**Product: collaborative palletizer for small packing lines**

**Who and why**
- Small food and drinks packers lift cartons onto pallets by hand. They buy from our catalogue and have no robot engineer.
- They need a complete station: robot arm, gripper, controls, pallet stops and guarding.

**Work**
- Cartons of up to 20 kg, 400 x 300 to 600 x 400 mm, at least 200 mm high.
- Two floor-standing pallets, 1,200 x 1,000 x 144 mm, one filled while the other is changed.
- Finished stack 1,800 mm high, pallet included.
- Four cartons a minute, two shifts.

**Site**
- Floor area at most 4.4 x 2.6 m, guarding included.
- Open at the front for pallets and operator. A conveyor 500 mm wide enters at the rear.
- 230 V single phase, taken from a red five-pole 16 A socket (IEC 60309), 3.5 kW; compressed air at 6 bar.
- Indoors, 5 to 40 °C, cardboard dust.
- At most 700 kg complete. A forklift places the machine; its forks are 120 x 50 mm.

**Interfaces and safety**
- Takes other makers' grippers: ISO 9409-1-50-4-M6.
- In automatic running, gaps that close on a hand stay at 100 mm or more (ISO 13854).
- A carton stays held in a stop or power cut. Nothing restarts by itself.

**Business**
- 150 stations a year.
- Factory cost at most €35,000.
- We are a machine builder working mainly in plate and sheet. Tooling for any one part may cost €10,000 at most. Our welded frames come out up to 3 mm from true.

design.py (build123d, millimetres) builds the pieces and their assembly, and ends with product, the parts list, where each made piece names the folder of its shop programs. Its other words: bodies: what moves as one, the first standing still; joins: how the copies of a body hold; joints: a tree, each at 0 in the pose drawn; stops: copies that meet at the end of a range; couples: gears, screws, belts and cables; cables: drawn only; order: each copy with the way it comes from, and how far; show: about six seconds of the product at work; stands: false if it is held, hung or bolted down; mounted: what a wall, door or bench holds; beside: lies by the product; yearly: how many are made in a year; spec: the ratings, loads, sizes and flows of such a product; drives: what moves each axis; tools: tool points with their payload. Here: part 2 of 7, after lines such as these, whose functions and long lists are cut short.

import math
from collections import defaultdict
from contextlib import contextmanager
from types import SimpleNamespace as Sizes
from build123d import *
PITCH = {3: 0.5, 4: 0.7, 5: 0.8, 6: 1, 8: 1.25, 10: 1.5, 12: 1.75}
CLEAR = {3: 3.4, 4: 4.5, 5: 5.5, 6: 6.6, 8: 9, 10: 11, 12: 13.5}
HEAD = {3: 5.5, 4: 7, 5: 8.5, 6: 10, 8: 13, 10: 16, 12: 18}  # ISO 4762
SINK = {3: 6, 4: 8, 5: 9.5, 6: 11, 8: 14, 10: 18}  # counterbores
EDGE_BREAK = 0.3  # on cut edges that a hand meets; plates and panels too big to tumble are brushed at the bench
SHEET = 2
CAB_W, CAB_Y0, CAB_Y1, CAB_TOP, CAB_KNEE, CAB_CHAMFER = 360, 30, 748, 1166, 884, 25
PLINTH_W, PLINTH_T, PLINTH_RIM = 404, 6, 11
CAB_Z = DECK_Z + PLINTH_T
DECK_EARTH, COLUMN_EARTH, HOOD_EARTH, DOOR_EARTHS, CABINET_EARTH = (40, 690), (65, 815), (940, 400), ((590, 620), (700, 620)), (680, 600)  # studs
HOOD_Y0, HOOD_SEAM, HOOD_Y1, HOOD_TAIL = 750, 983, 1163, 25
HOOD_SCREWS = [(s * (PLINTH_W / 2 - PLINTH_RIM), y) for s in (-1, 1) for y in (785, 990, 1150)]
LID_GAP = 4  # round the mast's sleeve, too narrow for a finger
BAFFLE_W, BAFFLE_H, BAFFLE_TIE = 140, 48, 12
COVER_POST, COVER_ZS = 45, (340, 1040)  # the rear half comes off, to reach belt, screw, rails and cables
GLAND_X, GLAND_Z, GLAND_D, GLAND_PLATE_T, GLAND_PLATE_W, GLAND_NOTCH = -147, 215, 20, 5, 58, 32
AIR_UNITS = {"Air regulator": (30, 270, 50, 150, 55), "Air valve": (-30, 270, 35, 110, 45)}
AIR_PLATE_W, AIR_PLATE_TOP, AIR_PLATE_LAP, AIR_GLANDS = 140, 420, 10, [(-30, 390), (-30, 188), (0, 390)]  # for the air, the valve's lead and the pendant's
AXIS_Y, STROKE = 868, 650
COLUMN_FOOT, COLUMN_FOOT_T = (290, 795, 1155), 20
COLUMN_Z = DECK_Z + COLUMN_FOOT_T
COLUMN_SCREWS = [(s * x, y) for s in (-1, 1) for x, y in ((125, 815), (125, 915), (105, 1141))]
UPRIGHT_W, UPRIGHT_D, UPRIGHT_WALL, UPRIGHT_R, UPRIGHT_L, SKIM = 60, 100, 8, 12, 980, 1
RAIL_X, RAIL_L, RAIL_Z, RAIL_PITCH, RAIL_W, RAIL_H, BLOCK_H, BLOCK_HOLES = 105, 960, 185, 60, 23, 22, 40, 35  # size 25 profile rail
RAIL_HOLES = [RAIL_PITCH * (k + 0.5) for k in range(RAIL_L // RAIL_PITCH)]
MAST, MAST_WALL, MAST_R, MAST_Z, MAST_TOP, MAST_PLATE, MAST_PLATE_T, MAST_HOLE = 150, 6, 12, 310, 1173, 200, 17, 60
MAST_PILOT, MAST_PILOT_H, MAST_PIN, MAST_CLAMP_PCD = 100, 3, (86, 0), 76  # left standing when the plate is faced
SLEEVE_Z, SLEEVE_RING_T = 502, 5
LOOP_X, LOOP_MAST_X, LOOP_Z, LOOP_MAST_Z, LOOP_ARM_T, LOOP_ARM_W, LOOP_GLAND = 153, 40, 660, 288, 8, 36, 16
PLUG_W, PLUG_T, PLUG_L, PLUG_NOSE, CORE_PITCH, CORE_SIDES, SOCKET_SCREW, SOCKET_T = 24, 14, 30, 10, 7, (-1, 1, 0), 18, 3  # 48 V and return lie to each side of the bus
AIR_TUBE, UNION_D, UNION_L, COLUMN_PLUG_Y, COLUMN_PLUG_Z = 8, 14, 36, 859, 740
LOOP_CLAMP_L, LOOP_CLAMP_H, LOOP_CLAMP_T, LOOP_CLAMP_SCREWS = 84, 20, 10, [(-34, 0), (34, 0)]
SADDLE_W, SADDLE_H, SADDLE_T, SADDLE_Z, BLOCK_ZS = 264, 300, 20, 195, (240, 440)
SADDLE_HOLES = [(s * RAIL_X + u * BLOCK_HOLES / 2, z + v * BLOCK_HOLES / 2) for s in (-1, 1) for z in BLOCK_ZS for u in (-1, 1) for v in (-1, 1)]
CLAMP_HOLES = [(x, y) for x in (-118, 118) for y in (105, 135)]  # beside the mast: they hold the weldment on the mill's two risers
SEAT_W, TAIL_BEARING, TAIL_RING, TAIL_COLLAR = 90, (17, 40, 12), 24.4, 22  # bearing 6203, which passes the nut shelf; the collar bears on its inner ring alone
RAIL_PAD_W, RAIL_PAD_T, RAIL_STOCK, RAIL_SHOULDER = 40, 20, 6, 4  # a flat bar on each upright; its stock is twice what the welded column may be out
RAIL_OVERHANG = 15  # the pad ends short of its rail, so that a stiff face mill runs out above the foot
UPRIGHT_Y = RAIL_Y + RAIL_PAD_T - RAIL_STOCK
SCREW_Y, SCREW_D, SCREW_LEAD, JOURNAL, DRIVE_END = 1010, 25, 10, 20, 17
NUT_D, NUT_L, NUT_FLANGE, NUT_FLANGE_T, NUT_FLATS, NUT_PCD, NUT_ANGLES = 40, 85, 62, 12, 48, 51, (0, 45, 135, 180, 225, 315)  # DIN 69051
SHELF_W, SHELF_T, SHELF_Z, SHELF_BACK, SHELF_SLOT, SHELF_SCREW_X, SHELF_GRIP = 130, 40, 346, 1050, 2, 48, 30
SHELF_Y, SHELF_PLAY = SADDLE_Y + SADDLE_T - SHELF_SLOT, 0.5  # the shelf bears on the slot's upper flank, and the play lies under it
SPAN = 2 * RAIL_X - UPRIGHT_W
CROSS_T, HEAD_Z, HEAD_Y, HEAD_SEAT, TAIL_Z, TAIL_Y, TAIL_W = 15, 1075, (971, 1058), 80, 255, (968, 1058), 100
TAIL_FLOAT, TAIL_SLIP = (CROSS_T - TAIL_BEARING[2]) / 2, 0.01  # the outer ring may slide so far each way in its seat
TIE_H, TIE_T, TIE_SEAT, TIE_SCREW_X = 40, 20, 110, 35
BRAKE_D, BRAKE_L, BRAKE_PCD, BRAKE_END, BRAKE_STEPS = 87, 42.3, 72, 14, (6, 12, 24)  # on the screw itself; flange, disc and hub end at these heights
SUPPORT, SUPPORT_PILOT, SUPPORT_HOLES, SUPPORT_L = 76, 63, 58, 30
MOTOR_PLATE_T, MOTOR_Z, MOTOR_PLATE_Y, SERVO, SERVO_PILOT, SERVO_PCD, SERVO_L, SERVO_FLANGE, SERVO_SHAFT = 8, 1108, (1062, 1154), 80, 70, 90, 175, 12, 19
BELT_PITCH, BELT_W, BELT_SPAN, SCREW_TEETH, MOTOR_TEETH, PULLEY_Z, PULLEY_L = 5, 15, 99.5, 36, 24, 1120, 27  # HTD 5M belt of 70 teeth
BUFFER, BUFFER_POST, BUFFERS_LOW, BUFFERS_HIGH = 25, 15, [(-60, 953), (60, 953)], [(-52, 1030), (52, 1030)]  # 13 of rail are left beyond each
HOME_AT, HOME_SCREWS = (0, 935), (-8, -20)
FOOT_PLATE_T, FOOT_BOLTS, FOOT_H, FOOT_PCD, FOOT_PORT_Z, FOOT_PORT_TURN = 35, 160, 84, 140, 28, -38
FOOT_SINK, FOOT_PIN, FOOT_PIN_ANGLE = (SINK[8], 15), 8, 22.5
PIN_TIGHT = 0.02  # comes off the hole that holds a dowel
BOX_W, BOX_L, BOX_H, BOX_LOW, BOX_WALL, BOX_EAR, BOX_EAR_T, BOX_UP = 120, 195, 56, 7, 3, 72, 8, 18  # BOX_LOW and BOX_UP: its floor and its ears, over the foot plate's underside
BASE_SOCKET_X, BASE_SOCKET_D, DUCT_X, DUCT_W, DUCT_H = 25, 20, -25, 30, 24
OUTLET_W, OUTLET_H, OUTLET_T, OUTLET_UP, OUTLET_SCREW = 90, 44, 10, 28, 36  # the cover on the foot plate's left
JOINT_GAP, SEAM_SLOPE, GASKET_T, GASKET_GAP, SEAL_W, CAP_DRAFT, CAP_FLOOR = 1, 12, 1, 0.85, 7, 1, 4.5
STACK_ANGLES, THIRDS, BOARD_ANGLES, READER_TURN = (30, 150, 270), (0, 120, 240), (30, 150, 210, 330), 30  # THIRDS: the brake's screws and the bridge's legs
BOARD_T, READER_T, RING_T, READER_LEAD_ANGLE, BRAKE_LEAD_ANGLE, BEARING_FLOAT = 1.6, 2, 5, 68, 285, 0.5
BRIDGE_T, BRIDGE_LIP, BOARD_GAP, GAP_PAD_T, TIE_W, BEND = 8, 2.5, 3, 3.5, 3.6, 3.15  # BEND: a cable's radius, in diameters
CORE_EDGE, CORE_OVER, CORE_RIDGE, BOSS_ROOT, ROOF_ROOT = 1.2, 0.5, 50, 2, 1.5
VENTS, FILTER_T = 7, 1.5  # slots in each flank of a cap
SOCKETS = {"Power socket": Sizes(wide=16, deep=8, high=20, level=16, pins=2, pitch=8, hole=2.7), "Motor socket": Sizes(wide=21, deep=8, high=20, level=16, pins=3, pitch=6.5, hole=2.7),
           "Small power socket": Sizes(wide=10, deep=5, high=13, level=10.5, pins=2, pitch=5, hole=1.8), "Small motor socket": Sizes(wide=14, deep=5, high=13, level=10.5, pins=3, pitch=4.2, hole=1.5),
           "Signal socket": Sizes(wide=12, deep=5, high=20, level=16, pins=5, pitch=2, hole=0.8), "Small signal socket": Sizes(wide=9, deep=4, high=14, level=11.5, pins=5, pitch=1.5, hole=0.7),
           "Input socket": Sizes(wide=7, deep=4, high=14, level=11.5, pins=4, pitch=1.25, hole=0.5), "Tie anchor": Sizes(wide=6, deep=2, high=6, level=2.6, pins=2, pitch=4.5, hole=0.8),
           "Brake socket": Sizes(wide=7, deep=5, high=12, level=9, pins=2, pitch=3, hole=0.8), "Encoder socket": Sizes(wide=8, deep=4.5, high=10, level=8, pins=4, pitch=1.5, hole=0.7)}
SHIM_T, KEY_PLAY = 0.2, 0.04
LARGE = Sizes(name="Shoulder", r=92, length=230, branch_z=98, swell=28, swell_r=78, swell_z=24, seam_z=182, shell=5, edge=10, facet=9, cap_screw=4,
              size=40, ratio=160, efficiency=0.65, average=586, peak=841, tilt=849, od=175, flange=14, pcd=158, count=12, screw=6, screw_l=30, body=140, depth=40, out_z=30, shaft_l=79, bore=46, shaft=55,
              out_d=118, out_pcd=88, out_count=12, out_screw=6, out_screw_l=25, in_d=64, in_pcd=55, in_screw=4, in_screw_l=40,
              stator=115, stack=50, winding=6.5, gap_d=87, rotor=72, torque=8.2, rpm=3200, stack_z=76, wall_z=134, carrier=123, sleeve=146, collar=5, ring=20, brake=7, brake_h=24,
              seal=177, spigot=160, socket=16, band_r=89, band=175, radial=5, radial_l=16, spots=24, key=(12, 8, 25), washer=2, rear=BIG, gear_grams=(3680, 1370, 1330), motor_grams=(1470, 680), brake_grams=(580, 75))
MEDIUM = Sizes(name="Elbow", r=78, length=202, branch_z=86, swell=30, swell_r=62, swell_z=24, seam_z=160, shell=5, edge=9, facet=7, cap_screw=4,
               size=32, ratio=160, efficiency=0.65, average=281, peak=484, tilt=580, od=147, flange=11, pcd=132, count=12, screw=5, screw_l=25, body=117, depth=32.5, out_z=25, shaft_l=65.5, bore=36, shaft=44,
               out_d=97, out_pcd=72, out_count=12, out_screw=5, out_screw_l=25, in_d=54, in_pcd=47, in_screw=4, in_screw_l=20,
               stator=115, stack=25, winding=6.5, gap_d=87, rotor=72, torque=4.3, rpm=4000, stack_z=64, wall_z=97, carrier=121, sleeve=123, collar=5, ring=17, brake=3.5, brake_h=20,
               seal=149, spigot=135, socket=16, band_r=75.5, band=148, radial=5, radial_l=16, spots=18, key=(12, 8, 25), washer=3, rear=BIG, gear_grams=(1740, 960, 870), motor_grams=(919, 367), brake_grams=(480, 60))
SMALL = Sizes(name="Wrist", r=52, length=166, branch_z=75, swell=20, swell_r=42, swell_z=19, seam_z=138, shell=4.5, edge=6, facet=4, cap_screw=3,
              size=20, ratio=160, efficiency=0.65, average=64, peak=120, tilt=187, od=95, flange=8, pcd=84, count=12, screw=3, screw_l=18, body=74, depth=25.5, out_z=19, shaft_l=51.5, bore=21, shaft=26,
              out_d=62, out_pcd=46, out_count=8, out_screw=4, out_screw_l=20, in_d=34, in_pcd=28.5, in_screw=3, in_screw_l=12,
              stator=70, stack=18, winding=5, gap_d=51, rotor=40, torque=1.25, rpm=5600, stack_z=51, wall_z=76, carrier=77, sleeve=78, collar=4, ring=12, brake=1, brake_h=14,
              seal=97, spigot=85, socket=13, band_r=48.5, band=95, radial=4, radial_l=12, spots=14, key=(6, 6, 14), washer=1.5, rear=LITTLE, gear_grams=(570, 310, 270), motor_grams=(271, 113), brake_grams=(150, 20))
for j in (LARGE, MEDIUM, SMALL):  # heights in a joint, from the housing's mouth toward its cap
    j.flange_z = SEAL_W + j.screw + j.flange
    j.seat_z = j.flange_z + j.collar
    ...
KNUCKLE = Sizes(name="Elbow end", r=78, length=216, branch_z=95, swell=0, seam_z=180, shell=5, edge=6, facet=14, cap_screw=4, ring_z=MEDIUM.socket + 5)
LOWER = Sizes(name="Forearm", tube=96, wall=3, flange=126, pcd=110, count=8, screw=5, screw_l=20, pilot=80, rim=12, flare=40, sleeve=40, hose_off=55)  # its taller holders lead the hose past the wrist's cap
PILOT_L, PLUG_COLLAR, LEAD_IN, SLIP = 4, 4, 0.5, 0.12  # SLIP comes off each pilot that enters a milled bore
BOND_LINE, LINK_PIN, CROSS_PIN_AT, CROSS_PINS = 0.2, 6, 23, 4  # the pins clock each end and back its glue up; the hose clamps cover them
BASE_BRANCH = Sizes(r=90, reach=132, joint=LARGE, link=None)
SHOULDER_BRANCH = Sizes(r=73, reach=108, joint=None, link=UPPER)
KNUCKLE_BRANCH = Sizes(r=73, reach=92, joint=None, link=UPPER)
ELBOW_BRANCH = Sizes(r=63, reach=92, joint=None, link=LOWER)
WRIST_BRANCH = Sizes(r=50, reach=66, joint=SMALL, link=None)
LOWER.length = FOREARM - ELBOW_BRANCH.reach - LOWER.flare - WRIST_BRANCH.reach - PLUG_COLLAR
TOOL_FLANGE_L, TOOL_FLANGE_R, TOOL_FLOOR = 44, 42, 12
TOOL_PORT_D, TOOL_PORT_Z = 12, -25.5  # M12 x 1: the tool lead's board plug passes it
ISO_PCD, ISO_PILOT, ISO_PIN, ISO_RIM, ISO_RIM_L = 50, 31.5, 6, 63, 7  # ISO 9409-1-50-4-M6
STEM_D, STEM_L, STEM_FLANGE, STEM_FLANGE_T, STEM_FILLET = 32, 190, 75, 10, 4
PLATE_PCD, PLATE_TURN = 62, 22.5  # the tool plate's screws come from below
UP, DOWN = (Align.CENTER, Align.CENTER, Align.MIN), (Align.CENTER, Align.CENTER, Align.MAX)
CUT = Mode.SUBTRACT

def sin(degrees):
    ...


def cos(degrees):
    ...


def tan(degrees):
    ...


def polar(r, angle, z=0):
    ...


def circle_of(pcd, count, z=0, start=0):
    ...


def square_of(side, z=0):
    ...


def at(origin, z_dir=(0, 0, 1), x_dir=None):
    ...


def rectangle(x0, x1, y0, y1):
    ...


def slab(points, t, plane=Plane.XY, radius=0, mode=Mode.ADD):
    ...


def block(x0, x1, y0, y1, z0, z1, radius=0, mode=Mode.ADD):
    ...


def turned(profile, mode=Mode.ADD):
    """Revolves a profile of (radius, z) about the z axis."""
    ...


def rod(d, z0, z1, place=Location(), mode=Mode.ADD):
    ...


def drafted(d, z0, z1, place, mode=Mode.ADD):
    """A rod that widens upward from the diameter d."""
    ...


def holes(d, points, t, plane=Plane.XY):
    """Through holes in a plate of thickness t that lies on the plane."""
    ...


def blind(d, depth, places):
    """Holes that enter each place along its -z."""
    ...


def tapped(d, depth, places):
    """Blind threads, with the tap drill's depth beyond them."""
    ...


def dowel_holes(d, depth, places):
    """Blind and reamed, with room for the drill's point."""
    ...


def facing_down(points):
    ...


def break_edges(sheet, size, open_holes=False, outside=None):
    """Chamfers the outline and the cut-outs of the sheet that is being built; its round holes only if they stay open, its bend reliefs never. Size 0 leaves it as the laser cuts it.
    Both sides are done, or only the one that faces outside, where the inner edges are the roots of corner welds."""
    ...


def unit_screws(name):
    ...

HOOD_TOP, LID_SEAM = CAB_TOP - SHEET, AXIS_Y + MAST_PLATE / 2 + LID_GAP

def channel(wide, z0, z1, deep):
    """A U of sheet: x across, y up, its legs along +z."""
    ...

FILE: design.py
def make_hood_lid(edge=EDGE_BREAK):
    gap = MAST_PLATE / 2 + LID_GAP
    with BuildPart() as lid:
        block(-CAB_W / 2, CAB_W / 2, HOOD_Y0, LID_SEAM - 1, 0, SHEET)
        fillet(lid.edges().filter_by(Axis.Z).group_by(Axis.Y)[0], 2 * SHEET)
        block(-gap, gap, AXIS_Y - gap, HOOD_Y1, 0, SHEET, 5, CUT)
        break_edges(lid, edge)
    return lid.part


def make_hood_rear_lid(edge=EDGE_BREAK):
    with BuildPart() as lid:
        block(-CAB_W / 2, CAB_W / 2, LID_SEAM, HOOD_Y1, 0, SHEET)
        fillet(lid.edges().filter_by(Axis.Z).group_by(Axis.Y)[-1], 2 * SHEET)
        break_edges(lid, edge)
    return lid.part


def make_belt_guard():
    """Hangs between the lid's gap and the belt; it ties the front half's legs together, and carries the rear lid's edge."""
    with BuildPart() as guard:
        block(SHEET - CAB_W / 2, CAB_W / 2 - SHEET, -BAFFLE_TIE, 0, 0, SHEET)
        block(-BAFFLE_W / 2, BAFFLE_W / 2, -BAFFLE_H, 0, 0, SHEET)
    return guard.part


def make_gland_plate():
    with BuildPart() as plate:
        block(-GLAND_PLATE_W / 2, GLAND_PLATE_W / 2, CAB_Z, GLAND_Z + 25, 0, GLAND_PLATE_T)
        holes(GLAND_D + 0.3, [(0, GLAND_Z)], GLAND_PLATE_T)
    return plate.part


def air_threads():
    return [(x + u, z + v) for name, (x, z, *_) in AIR_UNITS.items() for u, v in unit_screws(name)]


def make_air_plate():
    with BuildPart() as plate:
        block(-AIR_PLATE_W / 2, AIR_PLATE_W / 2, CAB_Z, AIR_PLATE_TOP, 0, GLAND_PLATE_T)
        holes(4, air_threads(), GLAND_PLATE_T)
        holes(LOOP_GLAND, AIR_GLANDS, GLAND_PLATE_T)
    return plate.part


def make_hood_plinth(edge=EDGE_BREAK):
    with BuildPart() as plinth:
        block(-PLINTH_W / 2, PLINTH_W / 2, HOOD_Y0 - 1, HOOD_Y1 + HOOD_TAIL, 0, PLINTH_T)
        fillet(plinth.edges().filter_by(Axis.Z).group_by(Axis.Y)[-1], 20)
        block(5 - CAB_W / 2, CAB_W / 2 - 5, HOOD_Y0 + 12, HOOD_Y1 - 5, 0, PLINTH_T, 5, CUT)
        holes(CLEAR[6], HOOD_SCREWS, PLINTH_T)
        break_edges(plinth, edge)
    return plinth.part


# ---------------------------------------------------------------- lift

def make_column_foot():
    wide, y0, y1 = COLUMN_FOOT
    with BuildPart() as foot:
        block(-wide / 2, wide / 2, y0, y1, 0, COLUMN_FOOT_T, radius=8)
        holes(CLEAR[10], COLUMN_SCREWS, COLUMN_FOOT_T)
        tapped(6, 12, [(x, y, COLUMN_FOOT_T) for x, y in BUFFERS_LOW + [COLUMN_EARTH]])
        tapped(3, 8, [(HOME_AT[0], HOME_AT[1] + y, COLUMN_FOOT_T) for y in HOME_SCREWS])
    return foot.part


def cover_threads():
    return facing_down([(z - COLUMN_Z, 0, -UPRIGHT_D) for z in COVER_ZS])


def tap_reliefs():
    """Behind each rail screw, for the tap to run out in."""
    return [(RAIL_Z - COLUMN_Z + x, 0, 0) for x in RAIL_HOLES]


def make_upright():
    """Along x, with the face for the rail's pad on z = 0."""
    with BuildPart() as upright:
        with BuildSketch(Plane.YZ):
            with Locations((0, -UPRIGHT_D / 2)):
                RectangleRounded(UPRIGHT_W, UPRIGHT_D, UPRIGHT_R)
                RectangleRounded(UPRIGHT_W - 2 * UPRIGHT_WALL, UPRIGHT_D - 2 * UPRIGHT_WALL, UPRIGHT_R - UPRIGHT_WALL, mode=CUT)
        extrude(amount=UPRIGHT_L)
        blind(SINK[6], UPRIGHT_WALL, tap_reliefs())
        blind(6, UPRIGHT_WALL, cover_threads())
    return upright.part


def make_rail_pad():
    """Along x, with the rail's seat on z = 0. Both pads get seat, shoulder and threads in one clamping, once the column is welded."""
    with BuildPart() as pad:
        block(RAIL_OVERHANG, RAIL_L - RAIL_OVERHANG, -RAIL_PAD_W / 2, RAIL_PAD_W / 2, RAIL_STOCK - RAIL_PAD_T, RAIL_SHOULDER)
        block(0, RAIL_L, -RAIL_PAD_W, RAIL_W / 2, 0, RAIL_SHOULDER, mode=CUT)
        blind(6, RAIL_PAD_T, [(x, 0, 0) for x in RAIL_HOLES])
    return pad.part


def make_head_plate():
    with BuildPart() as plate:
        block(-SPAN / 2, SPAN / 2, HEAD_Y[0] - SCREW_Y, HEAD_Y[1] - SCREW_Y, 0, CROSS_T)
        block(-HEAD_SEAT / 2, HEAD_SEAT / 2, -HEAD_SEAT, HEAD_SEAT / 2, CROSS_T - SKIM, CROSS_T, 6.5, CUT)
        rod(SUPPORT_PILOT + 0.04, 0, CROSS_T, mode=CUT)
        holes(6, square_of(SUPPORT_HOLES) + [(x, y - SCREW_Y) for x, y in BUFFERS_HIGH], CROSS_T)
    return plate.part


def make_cross_tie():
    """Welded between the uprights; its seat is milled with the rails' seats."""
    with BuildPart() as tie:
        block(-SPAN / 2, SPAN / 2, -TIE_H / 2, TIE_H / 2, 0, TIE_T)
        block(-TIE_SEAT / 2, TIE_SEAT / 2, -TIE_H, TIE_H, TIE_T - SKIM, TIE_T, mode=CUT)
        holes(CLEAR[6], [(s * TIE_SCREW_X, 0) for s in (-1, 1)], TIE_T)
    return tie.part


def tail_threads():
    return [at((s * TIE_SCREW_X, TAIL_Y[1] - SCREW_Y, CROSS_T / 2), (0, 1, 0)) for s in (-1, 1)]


def lift_brake_screws(z=0):
    return circle_of(BRAKE_PCD, 3, z, 30)


def make_tail_plate():
    """Screwed to the cross tie once the nut, run down, has centred it."""
    r = (TAIL_BEARING[1] + TAIL_SLIP) / 2
    with BuildPart() as plate:
        block(-TAIL_W / 2, TAIL_W / 2, TAIL_Y[0] - SCREW_Y, TAIL_Y[1] - SCREW_Y, 0, CROSS_T, radius=3)
        turned([(0, 0), (r, 0), (r, CROSS_T - LEAD_IN), (r + LEAD_IN, CROSS_T), (0, CROSS_T)], CUT)
        holes(4, lift_brake_screws(), CROSS_T)
        tapped(6, 13, tail_threads())
    return plate.part


def make_motor_plate():
    y = SCREW_Y + BELT_SPAN
    with BuildPart() as plate:
        block(-SPAN / 2, SPAN / 2, MOTOR_PLATE_Y[0] - y, MOTOR_PLATE_Y[1] - y, 0, MOTOR_PLATE_T)
        with BuildSketch():  # slots, to tighten the belt
            SlotCenterToCenter(3, SERVO_PILOT + 0.5, rotation=90)
            with Locations(*circle_of(SERVO_PCD, 4, start=45)):
                SlotCenterToCenter(3, CLEAR[6], rotation=90)
        extrude(amount=MOTOR_PLATE_T, mode=CUT)
    return plate.part


MAST_L = MAST_TOP - MAST_PLATE_T - MAST_Z


def make_mast():
    with BuildPart() as mast:
        with BuildSketch():
            RectangleRounded(MAST, MAST, MAST_R)
            RectangleRounded(MAST - 2 * MAST_WALL, MAST - 2 * MAST_WALL, MAST_R - MAST_WALL, mode=CUT)
        extrude(amount=MAST_L)
    return mast.part


def make_mast_sleeve():
    """One half. As wide as the mast's plate, so that the gap in the lid stays the same over the whole stroke."""
    return channel(MAST_PLATE, SLEEVE_Z, MAST_TOP - MAST_PLATE_T, MAST_PLATE / 2 - 0.5)


def make_sleeve_ring():
    w, bore = MAST_PLATE / 2, MAST / 2 + 0.2
    with BuildPart() as ring:
        block(-w, w, -w, w, 0, SLEEVE_RING_T, radius=2 * SHEET)
        block(-bore, bore, -bore, bore, 0, SLEEVE_RING_T, MAST_R, CUT)
    return ring.part


def make_mast_plate():
    r, top = (MAST_PILOT - SLIP) / 2, MAST_PLATE_T + MAST_PILOT_H
    with BuildPart() as plate:
        block(-MAST_PLATE / 2, MAST_PLATE / 2, -MAST_PLATE / 2, MAST_PLATE / 2, 0, MAST_PLATE_T, radius=5)
        turned([(0, MAST_PLATE_T), (r, MAST_PLATE_T), (r, top - LEAD_IN), (r - LEAD_IN, top), (0, top)])
        rod(MAST_HOLE, 0, top, mode=CUT)
        holes(12, square_of(FOOT_BOLTS), MAST_PLATE_T)
        holes(FOOT_PIN - PIN_TIGHT, [MAST_PIN], MAST_PLATE_T)
        holes(CLEAR[6], circle_of(MAST_CLAMP_PCD, 4), top)
    return plate.part


SHELF_SCREWS = [(s * SHELF_SCREW_X, SHELF_Z + SHELF_T / 2 - SADDLE_Z) for s in (-1, 1)]


def make_saddle():
    """The seats of the carriages and the nut shelf's slot are milled in one set-up, after welding."""
    with BuildPart() as saddle:
        block(-SADDLE_W / 2, SADDLE_W / 2, 0, SADDLE_H, 0, SADDLE_T, radius=5)
        for z in BLOCK_ZS:
            block(-SADDLE_W, SADDLE_W, z - SADDLE_Z - SEAT_W / 2, z - SADDLE_Z + SEAT_W / 2, SADDLE_T - SKIM, SADDLE_T, mode=CUT)
        block(-SADDLE_W, SADDLE_W, SHELF_Z - SADDLE_Z - SHELF_PLAY, SHELF_Z + SHELF_T - SADDLE_Z, SADDLE_T - SHELF_SLOT, SADDLE_T, mode=CUT)
        holes(CLEAR[6], [(x, z - SADDLE_Z) for x, z in SADDLE_HOLES] + CLAMP_HOLES, SADDLE_T)
        holes(10, SHELF_SCREWS, SADDLE_T)
    return saddle.part


def shelf_screws(y):
    return [at((s * SHELF_SCREW_X, y - SCREW_Y, SHELF_T / 2), (0, 1, 0)) for s in (-1, 1)]


def make_nut_shelf():
    """Milled square all over. It slides along the saddle's slot until the nut runs free, and is then screwed tight."""
    with BuildPart() as shelf:
        block(-SHELF_W / 2, SHELF_W / 2, SHELF_Y - SCREW_Y, SHELF_BACK - SCREW_Y, 0, SHELF_T)
        rod(NUT_D + 1, 0, SHELF_T, mode=CUT)
        tapped(6, 15, [polar(NUT_PCD / 2, a, SHELF_T) for a in NUT_ANGLES])
        blind(CLEAR[10], SHELF_BACK - SHELF_Y, shelf_screws(SHELF_BACK))
        blind(SINK[10], SHELF_BACK - SHELF_Y - SHELF_GRIP, shelf_screws(SHELF_BACK))
    return shelf.part


def column_socket_screws():
    """In the socket's frame: its plug comes along -z, and its ears lie on the cable arm."""
    return [at((s * SOCKET_SCREW, SOCKET_T - LOOP_CLAMP_T, -PLUG_L / 2), (0, 1, 0)) for s in (-1, 1)]


def make_cable_arm():
    """Flat on the right upright's flank, x to the rear and y up. It carries the loop's fixed clamp, and the column socket above it."""
    front, back, tab, low, top = AXIS_Y - LOOP_CLAMP_L / 2 - 4, UPRIGHT_Y + UPRIGHT_D - 20, AXIS_Y + LOOP_CLAMP_L / 2 - 15, LOOP_Z - LOOP_ARM_W / 2, COLUMN_PLUG_Z + PLUG_L
    with BuildPart() as arm:
        slab([(front, low), (back, low), (back, low + LOOP_ARM_W), (tab, low + LOOP_ARM_W), (tab, top), (front, top)], LOOP_ARM_T, radius=5)
        holes(5, [(AXIS_Y + y, LOOP_Z) for y, _ in LOOP_CLAMP_SCREWS], LOOP_ARM_T)
        holes(4, [(COLUMN_PLUG_Y + s * SOCKET_SCREW, COLUMN_PLUG_Z + PLUG_L / 2) for s in (-1, 1)], LOOP_ARM_T)
    return arm.part


def make_cable_bar():
    """On edge in the mast's open foot; the loop's moving clamp lies below the mast, where a driver reaches it."""
    half = MAST / 2 - MAST_WALL - 0.2
    with BuildPart() as bar:
        block(-half, half, -LOOP_ARM_W / 2, MAST_Z - LOOP_MAST_Z + LOOP_ARM_W / 2, 0, LOOP_ARM_T)
        holes(5, LOOP_CLAMP_SCREWS, LOOP_ARM_T)
    return bar.part


# ---------------------------------------------------------------- arm shells
# A housing's own frame: z along the joint's axis from the mouth to the cap, its branch along +x, its swell along -x.

def shell_section(j, less=0, z=0):
    """The section of a housing and its cap: the barrel, run out to the swell."""
    r = j.r - less
    with BuildSketch(Plane.XY.offset(z)) as section:
        if j.swell:
            small, x = j.swell_r - less, j.swell_r - j.r - j.swell
            turn = math.degrees(math.acos((r - small) / x))
            on_barrel, on_swell = polar(r, turn)[:2], (x + small * cos(turn), small * sin(turn))
            with BuildLine():
                ThreePointArc((on_barrel[0], -on_barrel[1]), (r, 0), on_barrel)
                Line(on_barrel, on_swell)
                ThreePointArc(on_swell, (x - small, 0), (on_swell[0], -on_swell[1]))
                Line((on_swell[0], -on_swell[1]), (on_barrel[0], -on_barrel[1]))
            make_face()
        else:
            Circle(r, align=None)
    return section.sketch


def seam(j, above=0):
    """The slanted plane between housing and cap."""
    return Plane((0, 0, j.seam_z), (cos(SEAM_SLOPE), 0, sin(SEAM_SLOPE)), (-sin(SEAM_SLOPE), 0, cos(SEAM_SLOPE))).offset(above)


def cap_screws(j, on_skin=False):
    """Where the four cap screws pass the seam, or the points of the skin beside them."""
    deep = 0 if on_skin else j.shell + j.cap_screw / 2 + 0.5
    r, x = (j.swell_r, j.swell_r - j.r - j.swell) if j.swell else (j.r, 0)
    spots = [polar(j.r - deep, s * 55)[:2] for s in (-1, 1)] + [(x + (r - deep) * cos(130), s * (r - deep) * sin(130)) for s in (-1, 1)]
    return [(x, y, j.seam_z + x * tan(SEAM_SLOPE)) for x, y in spots]


def branch_end(j, branch):
    """The face of a branch, z outward."""
    return at((branch.reach, 0, j.branch_z), (1, 0, 0), (0, 0, 1))


def branch_neck(branch):
    """Bore and length of the cored neck behind a branch's face."""
    return (branch.joint.spigot - 8, branch.joint.socket + 4) if branch.joint else (branch.link.pilot - 6, 3 * branch.link.screw + 1)


def housing_skin(j, branch, past=0):
    """Barrel, swell and branch, run on past their ends."""
    with BuildPart() as skin:
        extrude(shell_section(j, z=-past), amount=j.length + 2 * past)
        if j.swell:
            reach = j.r + j.swell + 1
            turned([(j.r, -past), (reach, -past), (reach, j.swell_z + 10), (reach - 4, j.swell_z + 4), (reach - 10, j.swell_z + 1), (j.r, j.swell_z)], CUT)
        rod(2 * branch.r, -branch.reach, past, branch_end(j, branch))
    return skin.part


def housing_room(j, branch, past=1):
    """The cored room above the gear's seat, and in the branch."""
    neck, neck_l = branch_neck(branch)
    with BuildPart() as room:
        rod(2 * (branch.r - j.shell - 1), -branch.reach, -neck_l, branch_end(j, branch))
        rod(neck, -branch.reach, past, branch_end(j, branch))
        rod(2 * j.r - 3, 0, j.ring_z, mode=CUT)
        extrude(shell_section(j, j.shell, j.ring_z), amount=j.length - j.ring_z + past)
    return room.part


def cap_lugs(j):
    with BuildPart() as lugs:
        for x, y, z in cap_screws(j):
            rod(3 * j.cap_screw, z - 4.5 * j.cap_screw, z + 12, Pos(x, y))
    return lugs.part


def round_socket(r, z, count, half=0):
    """Places that face outward, evenly spaced; half: 0.5 sets them between those of 0."""
    return [at(polar(r, a, z), polar(1, a), (0, 0, 1)) for a in (360 * (k + half) / count for k in range(count))]


KEY_ANGLES = (0, 180)


def screw_spots(j, r, z):
    """Every spot round a socket but the two keys'."""
    return [place for k, place in enumerate(round_socket(r, z, j.spots)) if 360 * k / j.spots not in KEY_ANGLES]


def radial_screws(j, end):
    """The countersunk screws round a socket whose face is end, z outward."""
    return [end * place for place in screw_spots(j, j.band_r, -j.socket / 2)]


def countersink(d):
    return 2.24 * d + 0.6


def sunk_holes(d, depth, places):
    sink = countersink(d) / 2 + 0.5
    with BuildPart(mode=Mode.PRIVATE) as drill:
        turned([(0, 0.5), (sink, 0.5), (CLEAR[d] / 2, 0.5 - sink + CLEAR[d] / 2), (CLEAR[d] / 2, -depth), (0, -depth)])
    add([place * drill.part for place in places], mode=CUT)


def socket_wall(j, end):
    """The screws' holes, and two keyways in one line. These are open at the mouth, so only the shoulder sets the flange's height."""
    half = (j.key[0] + KEY_PLAY) / 2
    sunk_holes(j.radial, j.band_r - j.spigot / 2 + 1, radial_screws(j, end))
    slab(rectangle(-j.band_r - 1, j.band_r + 1, -half, half), j.socket, Plane(end).offset(-j.socket), mode=CUT)


def socket(j, end):
    """Takes the output flange of joint j: a bore with a shoulder, radial screws and keyways, and a seat for the band that covers them."""
    r = j.spigot / 2
    with BuildPart(mode=Mode.PRIVATE) as cuts:
        turned([(0, 0.5), (r + 1, 0.5), (r, -0.5), (r, -j.socket), (0, -j.socket)])
        turned(rectangle(j.band_r, j.band_r + 6, -j.socket, 1))
    add(end * cuts.part, mode=CUT)
    socket_wall(j, end)


def link_screws(link, z=0):
    return circle_of(link.pcd, link.count, z, 180 / link.count)


def gear_screws(j, z):
    return circle_of(j.pcd, j.count, z, 180 / j.count)


def gear_seat(j):
    """The stepped bore of a housing, as (radius, z): lip seal, reducer's flange, motor carrier."""
    seal, room, sleeve = j.seal / 2, j.od / 2 + 0.2, j.sleeve / 2
    return [(seal + LEAD_IN, 0), (seal, LEAD_IN), (seal, SEAL_W), (room, SEAL_W), (room, j.seat_z), (sleeve + LEAD_IN, j.seat_z), (sleeve, j.seat_z + LEAD_IN), (sleeve, j.ring_z + 1)]


def housing(j, branch):
    end = branch_end(j, branch)
    with BuildPart() as casting:
        add(housing_skin(j, branch))
        add(housing_room(j, branch), mode=CUT)
        add(cap_lugs(j))
        split(bisect_by=seam(j), keep=Keep.BOTTOM)
        tapped(j.cap_screw, 2.5 * j.cap_screw + 1, [(x, y, z + 1) for x, y, z in cap_screws(j)])
        if j is KNUCKLE:
            rod(MEDIUM.spigot - 8, 0, j.ring_z, mode=CUT)
            socket(MEDIUM, at((0, 0, 0), (0, 0, -1), (1, 0, 0)))
        else:
            turned([(0, 0), *gear_seat(j), (0, j.ring_z + 1)], CUT)
            tapped(j.screw, j.screw_l - j.flange - j.collar + 2 * PITCH[j.screw], facing_down(gear_screws(j, j.seat_z)))
        if branch.joint:
            socket(branch.joint, end)
        else:
            link = branch.link
            blind(link.pilot, PILOT_L + 1, [end])
            with Locations(end):
                Cone(link.pilot / 2, link.pilot / 2 + LEAD_IN, LEAD_IN, align=DOWN, mode=CUT)
            tapped(link.screw, link.screw_l - link.rim + 2 * PITCH[link.screw], [end * Pos(p) for p in link_screws(link)])
            dowel_holes(LINK_PIN - PIN_TIGHT, 6, [end * Pos(link.pcd / 2, 0)])
    return casting.part


def make_base_housing():
    return housing(LARGE, BASE_BRANCH)


def make_shoulder_housing():
    return housing(LARGE, SHOULDER_BRANCH)


def make_elbow_end():
    return housing(KNUCKLE, KNUCKLE_BRANCH)


def make_elbow_housing():
    return housing(MEDIUM, ELBOW_BRANCH)


def make_wrist_housing():
    return housing(SMALL, WRIST_BRANCH)


def cap_body(j, less, edge, over=0):
    """The drafted flank, less inside the skin, with its rounded edge; over: how far it stands above the roof."""
    with BuildPart() as body:
        extrude(shell_section(j, less - 40 * tan(CAP_DRAFT), j.seam_z - 40), amount=j.length - less + over - j.seam_z + 40, taper=CAP_DRAFT)
        fillet(body.edges().group_by(Axis.Z)[-1], edge - less + over)
    return body.part


def cap_roof(j, less, ridge=0):
    """Cuts the roof: a flat band between two facets."""
    top, middle, band = j.length - less, -j.swell / 2, (0.14 if j is KNUCKLE else 0.36) * j.r
    far = j.r + j.swell / 2
    half = [(band, top), (2 * far - band, top - 2 * j.facet), (2 * far - band, top + 5)]
    with BuildSketch(Plane.XZ) as roof:
        Polygon(*[(middle + x, z) for x, z in half], *[(middle - x, z) for x, z in half[::-1]], align=None)
        if ridge:
            fillet(roof.vertices().group_by(Axis.Y)[1], ridge)
    extrude(roof.sketch, amount=far, both=True, mode=CUT)


def cap_room(j):
    """The room in a cap, between its four screw bosses, with every corner rounded."""
    wall = 0.6 * j.shell
    with BuildPart() as room:
        add(cap_body(j, wall, CORE_EDGE * j.edge, CORE_OVER))
        split(bisect_by=seam(j), keep=Keep.TOP)
        for x, y, z in cap_screws(j):
            drafted(3 * j.cap_screw, z - 5, j.length, Pos(x, y) * Rot(0, 0, math.copysign(90, y)), CUT)
            fillet([edge for edge in room.edges(Select.NEW) if seam(j).to_local_coords(edge.center()).Z > 1], BOSS_ROOT)
        cap_roof(j, wall, CORE_RIDGE)
        fillet(room.edges(Select.NEW), ROOF_ROOT)
    return room.part


def vent_spots(j):
    """The pitch of a cap's vents, and where each lies along x."""
    pitch = round(j.r / 10, 1)
    return pitch, [pitch * (k - 2.5) for k in range(VENTS)]

def cap(j):
    pitch, spots = vent_spots(j)
    with BuildPart() as cover:
        add(cap_body(j, 0, j.edge))
        cap_roof(j, 0)
        add(cap_room(j), mode=CUT)
        split(bisect_by=seam(j, GASKET_GAP), keep=Keep.TOP)
        for x, y, z in cap_screws(j):
            rod(CLEAR[j.cap_screw], z - 5, j.length, Pos(x, y), CUT)
            drafted(HEAD[j.cap_screw] + 0.4, z + CAP_FLOOR, j.length + 1, Pos(x, y), CUT)
        if j is not KNUCKLE:  # vents for the drive board, over the edge on both flanks
            with BuildSketch(Plane.XY.offset(j.length - 1.1 * j.edge)) as slots:
                with Locations(*[(x, s * math.sqrt(j.r ** 2 - x ** 2)) for x in spots for s in (-1, 1)]):
                    Rectangle(0.44 * pitch, 2.8 * j.edge)
            extrude(slots.sketch, amount=2 * j.edge, taper=-2 * CAP_DRAFT, mode=CUT)
    return cover.part


def make_vent_filter(j, side):
    """Felt behind one row of vents, so that no dust passes the gasket by."""
    (pitch, spots), wall = vent_spots(j), 0.6 * j.shell
    inner = math.sqrt(j.r ** 2 - spots[-1] ** 2) - 1.4 * j.edge - 3
    with BuildPart(mode=Mode.PRIVATE) as behind:
        add(cap_body(j, wall + FILTER_T, CORE_EDGE * j.edge, CORE_OVER))
        cap_roof(j, wall + FILTER_T, CORE_RIDGE)
    with BuildPart() as felt:
        block(spots[0] - 0.6 * pitch, spots[-1] + 0.45 * pitch, side * inner, side * j.r, j.length - 1.1 * j.edge - 4, j.length)
        add(cap_room(j), mode=Mode.INTERSECT)
        add(behind.part, mode=CUT)
    return felt.part


def make_shoulder_cap():
    return cap(LARGE)


def make_elbow_cap():
    return cap(MEDIUM)


def make_elbow_end_cap():
    return cap(KNUCKLE)


def make_wrist_cap():
    return cap(SMALL)


def make_cap_gasket(j):
    """Flat, in the seam's own frame."""
    with BuildPart() as rim:
        extrude(shell_section(j, 0.5, j.seam_z - 40), amount=80)
        extrude(shell_section(j, j.shell, j.seam_z - 40), amount=80, mode=CUT)
        add(cap_lugs(j))
        for x, y, z in cap_screws(j):
            rod(j.cap_screw + 1.5, z - 30, z + 30, Pos(x, y), CUT)
        split(bisect_by=seam(j), keep=Keep.BOTTOM)
    face = rim.faces().filter_by(seam(j)).sort_by(SortBy.AREA)[-1]
    with BuildPart() as gasket:
        extrude(seam(j).to_local_coords(face), amount=GASKET_T, dir=(0, 0, 1))
    return gasket.part


def make_band(j):
    """Its bore is the free one, about 2% under its seat."""
    with BuildPart() as ring:
        rod(2 * j.band_r + 5, 0, j.socket - 0.5)
        rod(j.band, 0, j.socket, mode=CUT)
    return ring.part


# ---------------------------------------------------------------- joint cartridges

def carrier_inside(j):
    """Reducer's pilot, stator's bore and shoulder, room for the windings, bearing's lip."""
    pilot, stator, lip = j.body / 2 + 0.02, j.stator / 2 + 0.025, j.rear.bearing[1] / 2 - 2
    step, stack = j.flange_z + j.depth + 0.5, j.stack_z + j.stack
    return [(pilot + 0.5, j.flange_z), (pilot, j.flange_z + 0.5), (pilot, step), (stator + 0.5, step), (stator, step + 0.5), (stator, stack), (stator - 1.2, stack), (stator - 1.2, j.wall_z), (lip, j.wall_z)]


def carrier_bearing_seat(j):
    """A sliding fit with room at both ends: the reducer's own bearings locate the rotor."""
    r, z = j.rear.bearing[1] / 2 + 0.005, j.bearing_z - BEARING_FLOAT
    return [(r + 0.5, j.rear_z), (r, j.rear_z - 0.5), (r, z), (r - 2, z)]


def carrier_outside(j):
    """From the rear: the bridge's pilot, the body, the pilot in the housing, the flange."""
    step, sleeve, pilot, low = j.flange_z + j.depth + 4.5, (j.sleeve - SLIP) / 2, j.rear.bridge[1] - 0.02, j.rear_z - BRIDGE_LIP - 0.5
    return [(pilot - 0.5, j.rear_z), (pilot, j.rear_z - 0.5), (pilot, low), (j.carrier / 2, low), (j.carrier / 2, step), (j.sleeve / 2 - LEAD_IN, step), (sleeve, step - LEAD_IN), (sleeve, j.seat_z),
            (j.od / 2, j.seat_z), (j.od / 2, j.flange_z)]


def brake_screws(j, z):
    return [polar(j.rear.brake_pcd / 2, a, z) for a in THIRDS]


def stack_posts(rear, z=0, angles=STACK_ANGLES):
    return [polar(rear.stack_r, a, z) for a in angles]


def carrier_threads(j):
    return brake_screws(j, j.rear_z) + stack_posts(j.rear, j.rear_z, STACK_ANGLES + THIRDS)


def motor_leads(j, z):
    """Where the three phases pass the carrier's rear wall, on the swell's side."""
    return [(-j.rear.motor_r, k * SOCKETS[j.rear.plugs["motor"][0]].pitch, z) for k in (-1, 0, 1)]


def make_motor_carrier(j):
    rear = j.rear
    with BuildPart() as carrier:
        turned(carrier_inside(j) + carrier_bearing_seat(j)[::-1] + carrier_outside(j))
        holes(CLEAR[j.screw], gear_screws(j, 0), j.collar, Plane.XY.offset(j.flange_z))
        tapped(rear.screw, rear.wall - 3.5, carrier_threads(j))
        blind(rear.motor_lead + 0.5, rear.wall + 1, motor_leads(j, j.rear_z))
    return carrier.part


def ground_seats(j):
    """The press fits of encoder ring, brake hub and bearing, as (diameter, from, to); a puller takes each off again."""
    end = j.reader_zs[0] - 0.5
    return (j.rear.ring + 0.02, end - RING_T, end), (j.rear.hub + 0.04, j.rear_z, end - RING_T), (j.rear.bearing[0] + 0.01, j.bearing_z, j.rear_z - BEARING_FLOAT)


def shaft_outside(j, stock=0):
    """From the rear: seats of encoder ring, brake hub, bearing and rotor, each with its shoulder; stock is what the lathe leaves to grind."""
    rear, end = j.rear, j.reader_zs[0] - 0.5
    rotor, (ring, hub, seat) = j.rotor / 2 - 0.015, (d / 2 + stock for d, _, _ in ground_seats(j))
    shoulder, bearing, magnets = rear.shoulder / 2, j.bearing_z, j.stack_z + j.stack + 2
    return [(ring - 0.3, end), (ring, end - 0.3), (ring, end - RING_T), (hub, end - RING_T), (hub, j.rear_z), (seat, j.rear_z - BEARING_FLOAT), (seat, bearing), (shoulder, bearing), (shoulder, magnets),
            (rotor - 0.5, magnets), (rotor, magnets - 0.5), (rotor, j.stack_z - 2), (rotor + 2.5, j.stack_z - 2), (rotor + 2.5, j.input_z - 4)]


def shaft_inside(j):
    pilot = j.in_d / 2 + 0.015
    return [(pilot + 0.5, j.input_z - 4), (pilot, j.input_z - 3.5), (pilot, j.input_z), (j.rear.bore / 2, j.input_z), (j.rear.bore / 2, j.reader_zs[0] - 0.5)]


def make_rotor_shaft(j):
    top = j.stack_z + j.stack + 2
    with BuildPart() as shaft:
        turned(shaft_inside(j) + shaft_outside(j))
        blind(CLEAR[j.in_screw], top - j.input_z, circle_of(j.in_pcd, 6, top))
        blind(SINK[j.in_screw], top - j.hub_screw_z, circle_of(j.in_pcd, 6, top))
    return shaft.part


TUBE_SUNK = 5


def flange_face(j):
    """The output flange toward the reducer: the lip that runs in the seal, the pilot, the cable tube's bore."""
    lip, pilot, tube = j.body / 2 + 1, j.out_d / 2 + 0.02, j.rear.tube_bearing[0] / 2
    return [(lip, SEAL_W - 1), (lip, j.output_z + 2), (pilot + 0.5, j.output_z + 2), (pilot, j.output_z + 1.5), (pilot, j.face_z), (tube, j.face_z), (tube, j.end_z + TUBE_SUNK)]


def flange_recess(j):
    return [(j.out_pcd / 2 - SINK[j.out_screw] / 2 - 2, z) for z in (j.end_z, j.end_z + TUBE_SUNK)]


def flange_radials(j):
    return screw_spots(j, j.spigot / 2, -JOINT_GAP - j.socket / 2)


def key_root(j):
    """From the axis to the middle of a key's round end; its square end stops short of the band."""
    wide, _, length = j.key
    return j.band_r - 0.5 - length + wide / 2


def key_seats(j, z):
    """Two slots in one line in a spigot's end, open outward and tight on their keys."""
    (wide, high, _), root = j.key, key_root(j)
    with BuildSketch(Plane.XY.offset(z)) as slots:
        with PolarLocations((root + j.band_r) / 2, len(KEY_ANGLES)):
            SlotCenterToCenter(j.band_r - root, wide - PIN_TIGHT)
    extrude(slots.sketch, amount=high, mode=CUT)


def radial_depth(j):
    return j.radial_l + 0.3 - (j.band_r - j.spigot / 2) + 1.7 * PITCH[j.radial]


def make_output_flange(j):
    r = (j.spigot - SLIP) / 2
    with BuildPart() as flange:
        turned(flange_face(j) + flange_recess(j)[::-1] + [(r - 0.5, j.end_z), (r, j.end_z + 0.5), (r, SEAL_W - 2.5), (r - 0.6, SEAL_W - 1)])
        blind(CLEAR[j.out_screw], j.face_z - j.end_z, facing_down(circle_of(j.out_pcd, j.out_count, j.end_z)))
        tapped(j.radial, radial_depth(j), flange_radials(j))
        key_seats(j, j.end_z)
    return flange.part


def screw_ring(j, t):
    """A flat ring on the circle of a reducer's output screws."""
    with BuildPart() as ring:
        rod(j.out_pcd + 2.5 * j.out_screw, 0, t)
        rod(j.out_pcd - 2.5 * j.out_screw, 0, t, mode=CUT)
        holes(CLEAR[j.out_screw], circle_of(j.out_pcd, j.out_count), t)
    return ring.part


def make_washer_ring(j):
    return screw_ring(j, j.washer)


def make_friction_shim(j):
    return screw_ring(j, SHIM_T)


def tube_span(j):
    return j.end_z + TUBE_SUNK, j.bridge_z + j.rear.tube_bearing[2]


def tube_seats(j):
    """(diameter, length) at each end: pressed into the output flange; and for the encoder ring and the bearing. Each ends at a shoulder."""
    (z0, z1), d = tube_span(j), j.rear.tube_bearing[0]
    return (d + 0.05, j.face_z - z0), (d + 0.01, z1 - j.reader_zs[1] + 0.5 + RING_T)


def make_cable_tube(j):
    (z0, z1), ((d0, l0), (d1, l1)), r = tube_span(j), tube_seats(j), j.rear.tube / 2
    bore = r - j.rear.tube_wall
    return solid_of([(bore, z0), (d0 / 2 - 0.3, z0), (d0 / 2, z0 + 0.3), (d0 / 2, z0 + l0), (r, z0 + l0), (r, z1 - l1), (d1 / 2, z1 - l1), (d1 / 2, z1 - 0.3), (d1 / 2 - 0.3, z1), (bore, z1)])


def bridge_profile(rear):
    """The turned cup, from the carrier's rear face: pilot, skirt, the tube bearing's seat, the cable grip's bore."""
    (inside, pilot, outside), h, top = rear.bridge, rear.bridge_h, rear.bridge_h + BRIDGE_T
    seat, floor = rear.tube_bearing[1] / 2 - 0.005, h + rear.tube_bearing[2]
    return [(pilot + 0.5, -BRIDGE_LIP), (pilot, 0.5 - BRIDGE_LIP), (pilot, 0), (inside, 0), (inside, h), (seat + 0.3, h), (seat, h + 0.3), (seat, floor), (seat - 1.4, floor), (seat - 1.4, floor + 0.8),
            (rear.grip / 2, floor + 0.8), (rear.grip / 2, top), (outside - 0.5, top), (outside, top - 0.5), (outside, -BRIDGE_LIP)]


def bridge_threads(rear):
    """For the board from above, and the output encoder's read head from below."""
    return stack_posts(rear, 0, [*BOARD_ANGLES, *(a + READER_TURN for a in STACK_ANGLES)])


def leg_seat(rear):
    return rear.leg_screw - 6


def make_rear_bridge(rear):
    """Stands on three legs over brake and encoders. It carries the cable tube's bearing and the board, and leads the power stage's heat into the carrier."""
    outside, top = rear.bridge[2], rear.bridge_h + BRIDGE_T
    with BuildPart() as bridge:
        turned(bridge_profile(rear))
        with BuildSketch(Plane.XY.offset(-BRIDGE_LIP)):
            Circle(outside + 1)
            with PolarLocations(outside, len(THIRDS)):
                Rectangle(2 * outside, rear.leg, mode=CUT)
        extrude(amount=BRIDGE_LIP + rear.bridge_h, mode=CUT)
        blind(CLEAR[rear.screw], top, stack_posts(rear, top, THIRDS))
        blind(SINK[rear.screw], top - leg_seat(rear), stack_posts(rear, top, THIRDS))
        holes(rear.screw, bridge_threads(rear), BRIDGE_T, Plane.XY.offset(rear.bridge_h))
    return bridge.part


def pin_row(plug):
    """The pins of a board socket, square to the way its leads leave."""
    name, x, y, way = plug
    count, pitch = SOCKETS[name].pins, SOCKETS[name].pitch
    return [(x - along * sin(way), y + along * cos(way)) for along in (pitch * (k - (count - 1) / 2) for k in range(count))]


def make_drive_board(rear):
    with BuildPart() as board:
        rod(2 * rear.board_r, 0, BOARD_T)
        rod(rear.board_hole, 0, BOARD_T, mode=CUT)
        holes(rear.screw + 0.2 + 0.1 * (rear.screw == 4), stack_posts(rear, 0, BOARD_ANGLES), BOARD_T)
        for plug in rear.plugs.values():
            if SOCKETS[plug[0]].hole > 1:
                holes(SOCKETS[plug[0]].hole, pin_row(plug), BOARD_T)
    return board.part


# ---------------------------------------------------------------- foot, link tubes, tool

FOOT_SPIGOT, FOOT_COUNT, FOOT_FLOOR = 120, 8, 18
FOOT_PORT = at(polar(LARGE.r, FOOT_PORT_TURN, FOOT_PORT_Z), polar(1, FOOT_PORT_TURN), (0, 0, 1))
FOOT_SEAT = 3


def box_threads():
    return [at((s * BOX_EAR, MAST_PLATE / 2, BOX_UP), (0, 1, 0)) for s in (-1, 1)]


def outlet_threads():
    return [at((-MAST_PLATE / 2, s * OUTLET_SCREW, OUTLET_UP), (-1, 0, 0)) for s in (-1, 1)]


BASE_PORT = at((BASE_SOCKET_X, MAST_PLATE / 2, BOX_UP), (0, 1, 0), (-1, 0, 0))
DUCT = (DUCT_X - DUCT_W / 2, DUCT_X + DUCT_W / 2, 0, MAST_PLATE / 2)


def base_socket_screws(z=0):
    return [Pos(s * SOCKET_SCREW, 0, z) for s in (-1, 1)]


def make_foot_plate():
    w = MAST_PLATE / 2
    with BuildPart() as plate:
        block(-w, w, -w, w, 0, FOOT_PLATE_T, radius=6)
        rod(MAST_PILOT, 0, FOOT_PLATE_T, mode=CUT)
        rod(FOOT_SPIGOT, FOOT_PLATE_T - FOOT_SEAT - 1, FOOT_PLATE_T, mode=CUT)
        holes(CLEAR[12], square_of(FOOT_BOLTS), FOOT_PLATE_T)
        holes(CLEAR[8], circle_of(FOOT_PCD, FOOT_COUNT), FOOT_PLATE_T)
        blind(*FOOT_SINK, facing_down(circle_of(FOOT_PCD, FOOT_COUNT)))
        dowel_holes(FOOT_PIN, 9, facing_down([(*MAST_PIN, 0)]))
        dowel_holes(FOOT_PIN - PIN_TIGHT, 8, [polar(FOOT_PCD / 2, FOOT_PIN_ANGLE, FOOT_PLATE_T)])
        tapped(5, 12, box_threads())
        tapped(4, 12, outlet_threads() + [BASE_PORT * p for p in base_socket_screws()])
        blind(BASE_SOCKET_D, MAST_PLATE / 2, [BASE_PORT])
        block(*DUCT, 0, DUCT_H, mode=CUT)
    return plate.part


def foot_inside():
    j = LARGE
    return [(j.spigot / 2 + 0.5, FOOT_H), (j.spigot / 2, FOOT_H - 0.5), (j.spigot / 2, FOOT_H - j.socket), (j.spigot / 2 - 3, FOOT_H - j.socket), (j.spigot / 2 - 3, FOOT_FLOOR),
            (FOOT_SPIGOT / 2 - 5, FOOT_FLOOR), (FOOT_SPIGOT / 2 - 5, -FOOT_SEAT)]


def foot_outside():
    j, r, step = LARGE, (FOOT_SPIGOT - SLIP) / 2, FOOT_H - LARGE.socket
    return [(r - 0.5, -FOOT_SEAT), (r, 0.5 - FOOT_SEAT), (r, 0), (j.r - 0.5, 0), (j.r, 0.5), (j.r, step - EDGE_BREAK), (j.r - EDGE_BREAK, step), (j.band_r, step), (j.band_r, FOOT_H)]


def make_foot():
    with BuildPart() as foot:
        turned(foot_inside() + foot_outside())
        socket_wall(LARGE, Pos(0, 0, FOOT_H))
        tapped(8, 12.5, facing_down(circle_of(FOOT_PCD, FOOT_COUNT)))
        dowel_holes(FOOT_PIN, 9, facing_down([polar(FOOT_PCD / 2, FOOT_PIN_ANGLE)]))
        blind(16, 17, [FOOT_PORT])
    return foot.part


def cross_pins(link, z):
    return round_socket(link.tube / 2, z, CROSS_PINS, 0.5)


def make_link_tube(link):
    with BuildPart() as tube:
        rod(link.tube, 0, link.length)
        rod(link.tube - 2 * link.wall, 0, link.length, mode=CUT)
        blind(LINK_PIN, link.wall + 1, cross_pins(link, CROSS_PIN_AT) + cross_pins(link, link.length - CROSS_PIN_AT))
    return tube.part


def sleeve_r(link):
    return link.tube / 2 - link.wall - BOND_LINE  # room for the scatter of drawn tube


def flare_outside(link):
    """From the sleeve that is bonded in the tube, over the hollow flare, to the rim."""
    r, rim, end = link.tube / 2, link.flange / 2, link.flare + link.sleeve
    flare = [(r + (rim - 1 - r) * f * f, link.flare - 3 - (link.flare - 5 - link.rim) * f) for f in (0, 0.5, 1)]
    return [(sleeve_r(link) - 0.8, end), (sleeve_r(link), end - 0.8), (sleeve_r(link), link.flare), (r, link.flare)], flare, [(rim, link.rim + 1), (rim, 0)]


def flare_inside(link):
    bore, neck = sleeve_r(link) - 3, link.pilot / 2 - 4
    return [(bore, link.flare + link.sleeve), (bore, link.rim), (neck, link.rim - 5), (neck, -PILOT_L)]


def flare_pilot(link):
    r = (link.pilot - SLIP) / 2
    return [(r - LEAD_IN, -PILOT_L), (r, LEAD_IN - PILOT_L), (r, 0)]


def make_link_flange(link):
    sleeve, flare, rim = flare_outside(link)
    with BuildPart() as flange:
        with BuildSketch(Plane.XZ):
            with BuildLine():
                Polyline(flare[-1], *rim, *flare_pilot(link)[::-1], *flare_inside(link)[::-1], *sleeve, flare[0])
                ThreePointArc(*flare)
            make_face()
        revolve(axis=Axis.Z)
        holes(CLEAR[link.screw], link_screws(link), link.rim)
        blind(SINK[link.screw], link.flare - link.rim, link_screws(link, link.flare))
        dowel_holes(LINK_PIN, 7, facing_down([(link.pcd / 2, 0, 0)]))
        blind(LINK_PIN - PIN_TIGHT, 8, cross_pins(link, link.flare + CROSS_PIN_AT))
    return flange.part


PLUG_END, PLUG_WALL = 0.2 - SMALL.socket, 11  # its collar bears on the socket's mouth


def plug_outside():
    r, collar, sleeve, end = (SMALL.spigot - SLIP) / 2, LOWER.tube / 2 + 2, sleeve_r(LOWER), PLUG_COLLAR + LOWER.sleeve
    rim = [(collar - EDGE_BREAK, 0), (collar, EDGE_BREAK), (collar, PLUG_COLLAR - EDGE_BREAK), (collar - EDGE_BREAK, PLUG_COLLAR)]
    return [(r - LEAD_IN, PLUG_END), (r, PLUG_END + LEAD_IN), (r, 0), *rim, (sleeve, PLUG_COLLAR), (sleeve, end - 0.8), (sleeve - 0.8, end)]


def plug_inside():
    return [(sleeve_r(LOWER) - 3, PLUG_COLLAR + LOWER.sleeve), (sleeve_r(LOWER) - 3, PLUG_COLLAR), (SMALL.spigot / 2 - PLUG_WALL, 0), (SMALL.spigot / 2 - PLUG_WALL, PLUG_END)]


def plug_radials():
    return screw_spots(SMALL, SMALL.spigot / 2, -SMALL.socket / 2)


def make_forearm_plug():
    with BuildPart() as plug:
        turned(plug_outside() + plug_inside())
        blind(SMALL.radial, PLUG_WALL + 1, plug_radials())
        key_seats(SMALL, PLUG_END)
        blind(LINK_PIN - PIN_TIGHT, 8, cross_pins(LOWER, PLUG_COLLAR + CROSS_PIN_AT))
    return plug.part


def tool_flange_inside():
    r = SMALL.spigot / 2
    return [(r + 0.5, 0), (r, -0.5), (r, -SMALL.socket), (TOOL_FLANGE_R - 8, -SMALL.socket), (TOOL_FLANGE_R - 8, TOOL_FLOOR - TOOL_FLANGE_L)]


def tool_flange_outside():
    rim, step = ISO_RIM / 2, ISO_RIM_L - TOOL_FLANGE_L
    return [(rim - LEAD_IN, -TOOL_FLANGE_L), (rim, LEAD_IN - TOOL_FLANGE_L), (rim, step), (TOOL_FLANGE_R - 1, step), (TOOL_FLANGE_R, step + 1), (TOOL_FLANGE_R, -SMALL.socket - 5), (SMALL.band_r, -SMALL.socket - 2), (SMALL.band_r, 0)]


TOOL_PORT = at((0, -TOOL_FLANGE_R, TOOL_PORT_Z), (0, -1, 0), (1, 0, 0))


def make_tool_flange():
    floor = TOOL_FLOOR - TOOL_FLANGE_L
    with BuildPart() as flange:
        turned(tool_flange_inside() + [(ISO_PILOT / 2 + 0.015, floor), (ISO_PILOT / 2 + 0.015, -TOOL_FLANGE_L)] + tool_flange_outside())
        socket_wall(SMALL, Location())
        holes(6, circle_of(ISO_PCD, 4, start=45), TOOL_FLOOR, Plane.XY.offset(-TOOL_FLANGE_L))
        holes(ISO_PIN, [(ISO_PCD / 2, 0)], TOOL_FLOOR, Plane.XY.offset(-TOOL_FLANGE_L))
        blind(TOOL_PORT_D, 10, [TOOL_PORT])
    return flange.part


def stem_end():
    """One end, outward from its flange's face: the ISO 9409 pilot."""
    return [(STEM_FLANGE / 2, 0), (ISO_PILOT / 2, 0), (ISO_PILOT / 2, PILOT_L - LEAD_IN), (ISO_PILOT / 2 - LEAD_IN, PILOT_L), (0, PILOT_L)]


def plate_screws(z=0):
    return circle_of(PLATE_PCD, 4, z, PLATE_TURN)


def make_stem():
    """Turned from the solid, with no weld in its bending roots. The lower flange's ISO holes let a driver through to the upper screws, and take the foam gripper."""
    waist = [(STEM_FLANGE / 2, STEM_FLANGE_T), (STEM_D / 2, STEM_FLANGE_T), (STEM_D / 2, STEM_L - STEM_FLANGE_T), (STEM_FLANGE / 2, STEM_L - STEM_FLANGE_T)]
    with BuildPart() as stem:
        turned([(r, -z) for r, z in stem_end()[::-1]] + waist + [(r, STEM_L + z) for r, z in stem_end()])
        fillet(stem.edges().filter_by(GeomType.CIRCLE).filter_by(lambda e: abs(e.radius - STEM_D / 2) < 0.01), STEM_FILLET)
        holes(CLEAR[6], circle_of(ISO_PCD, 4, start=45), STEM_L)
        holes(ISO_PIN - PIN_TIGHT, [(ISO_PCD / 2, 0)], STEM_L)
        holes(6, plate_screws(), STEM_FLANGE_T)
    return stem.part
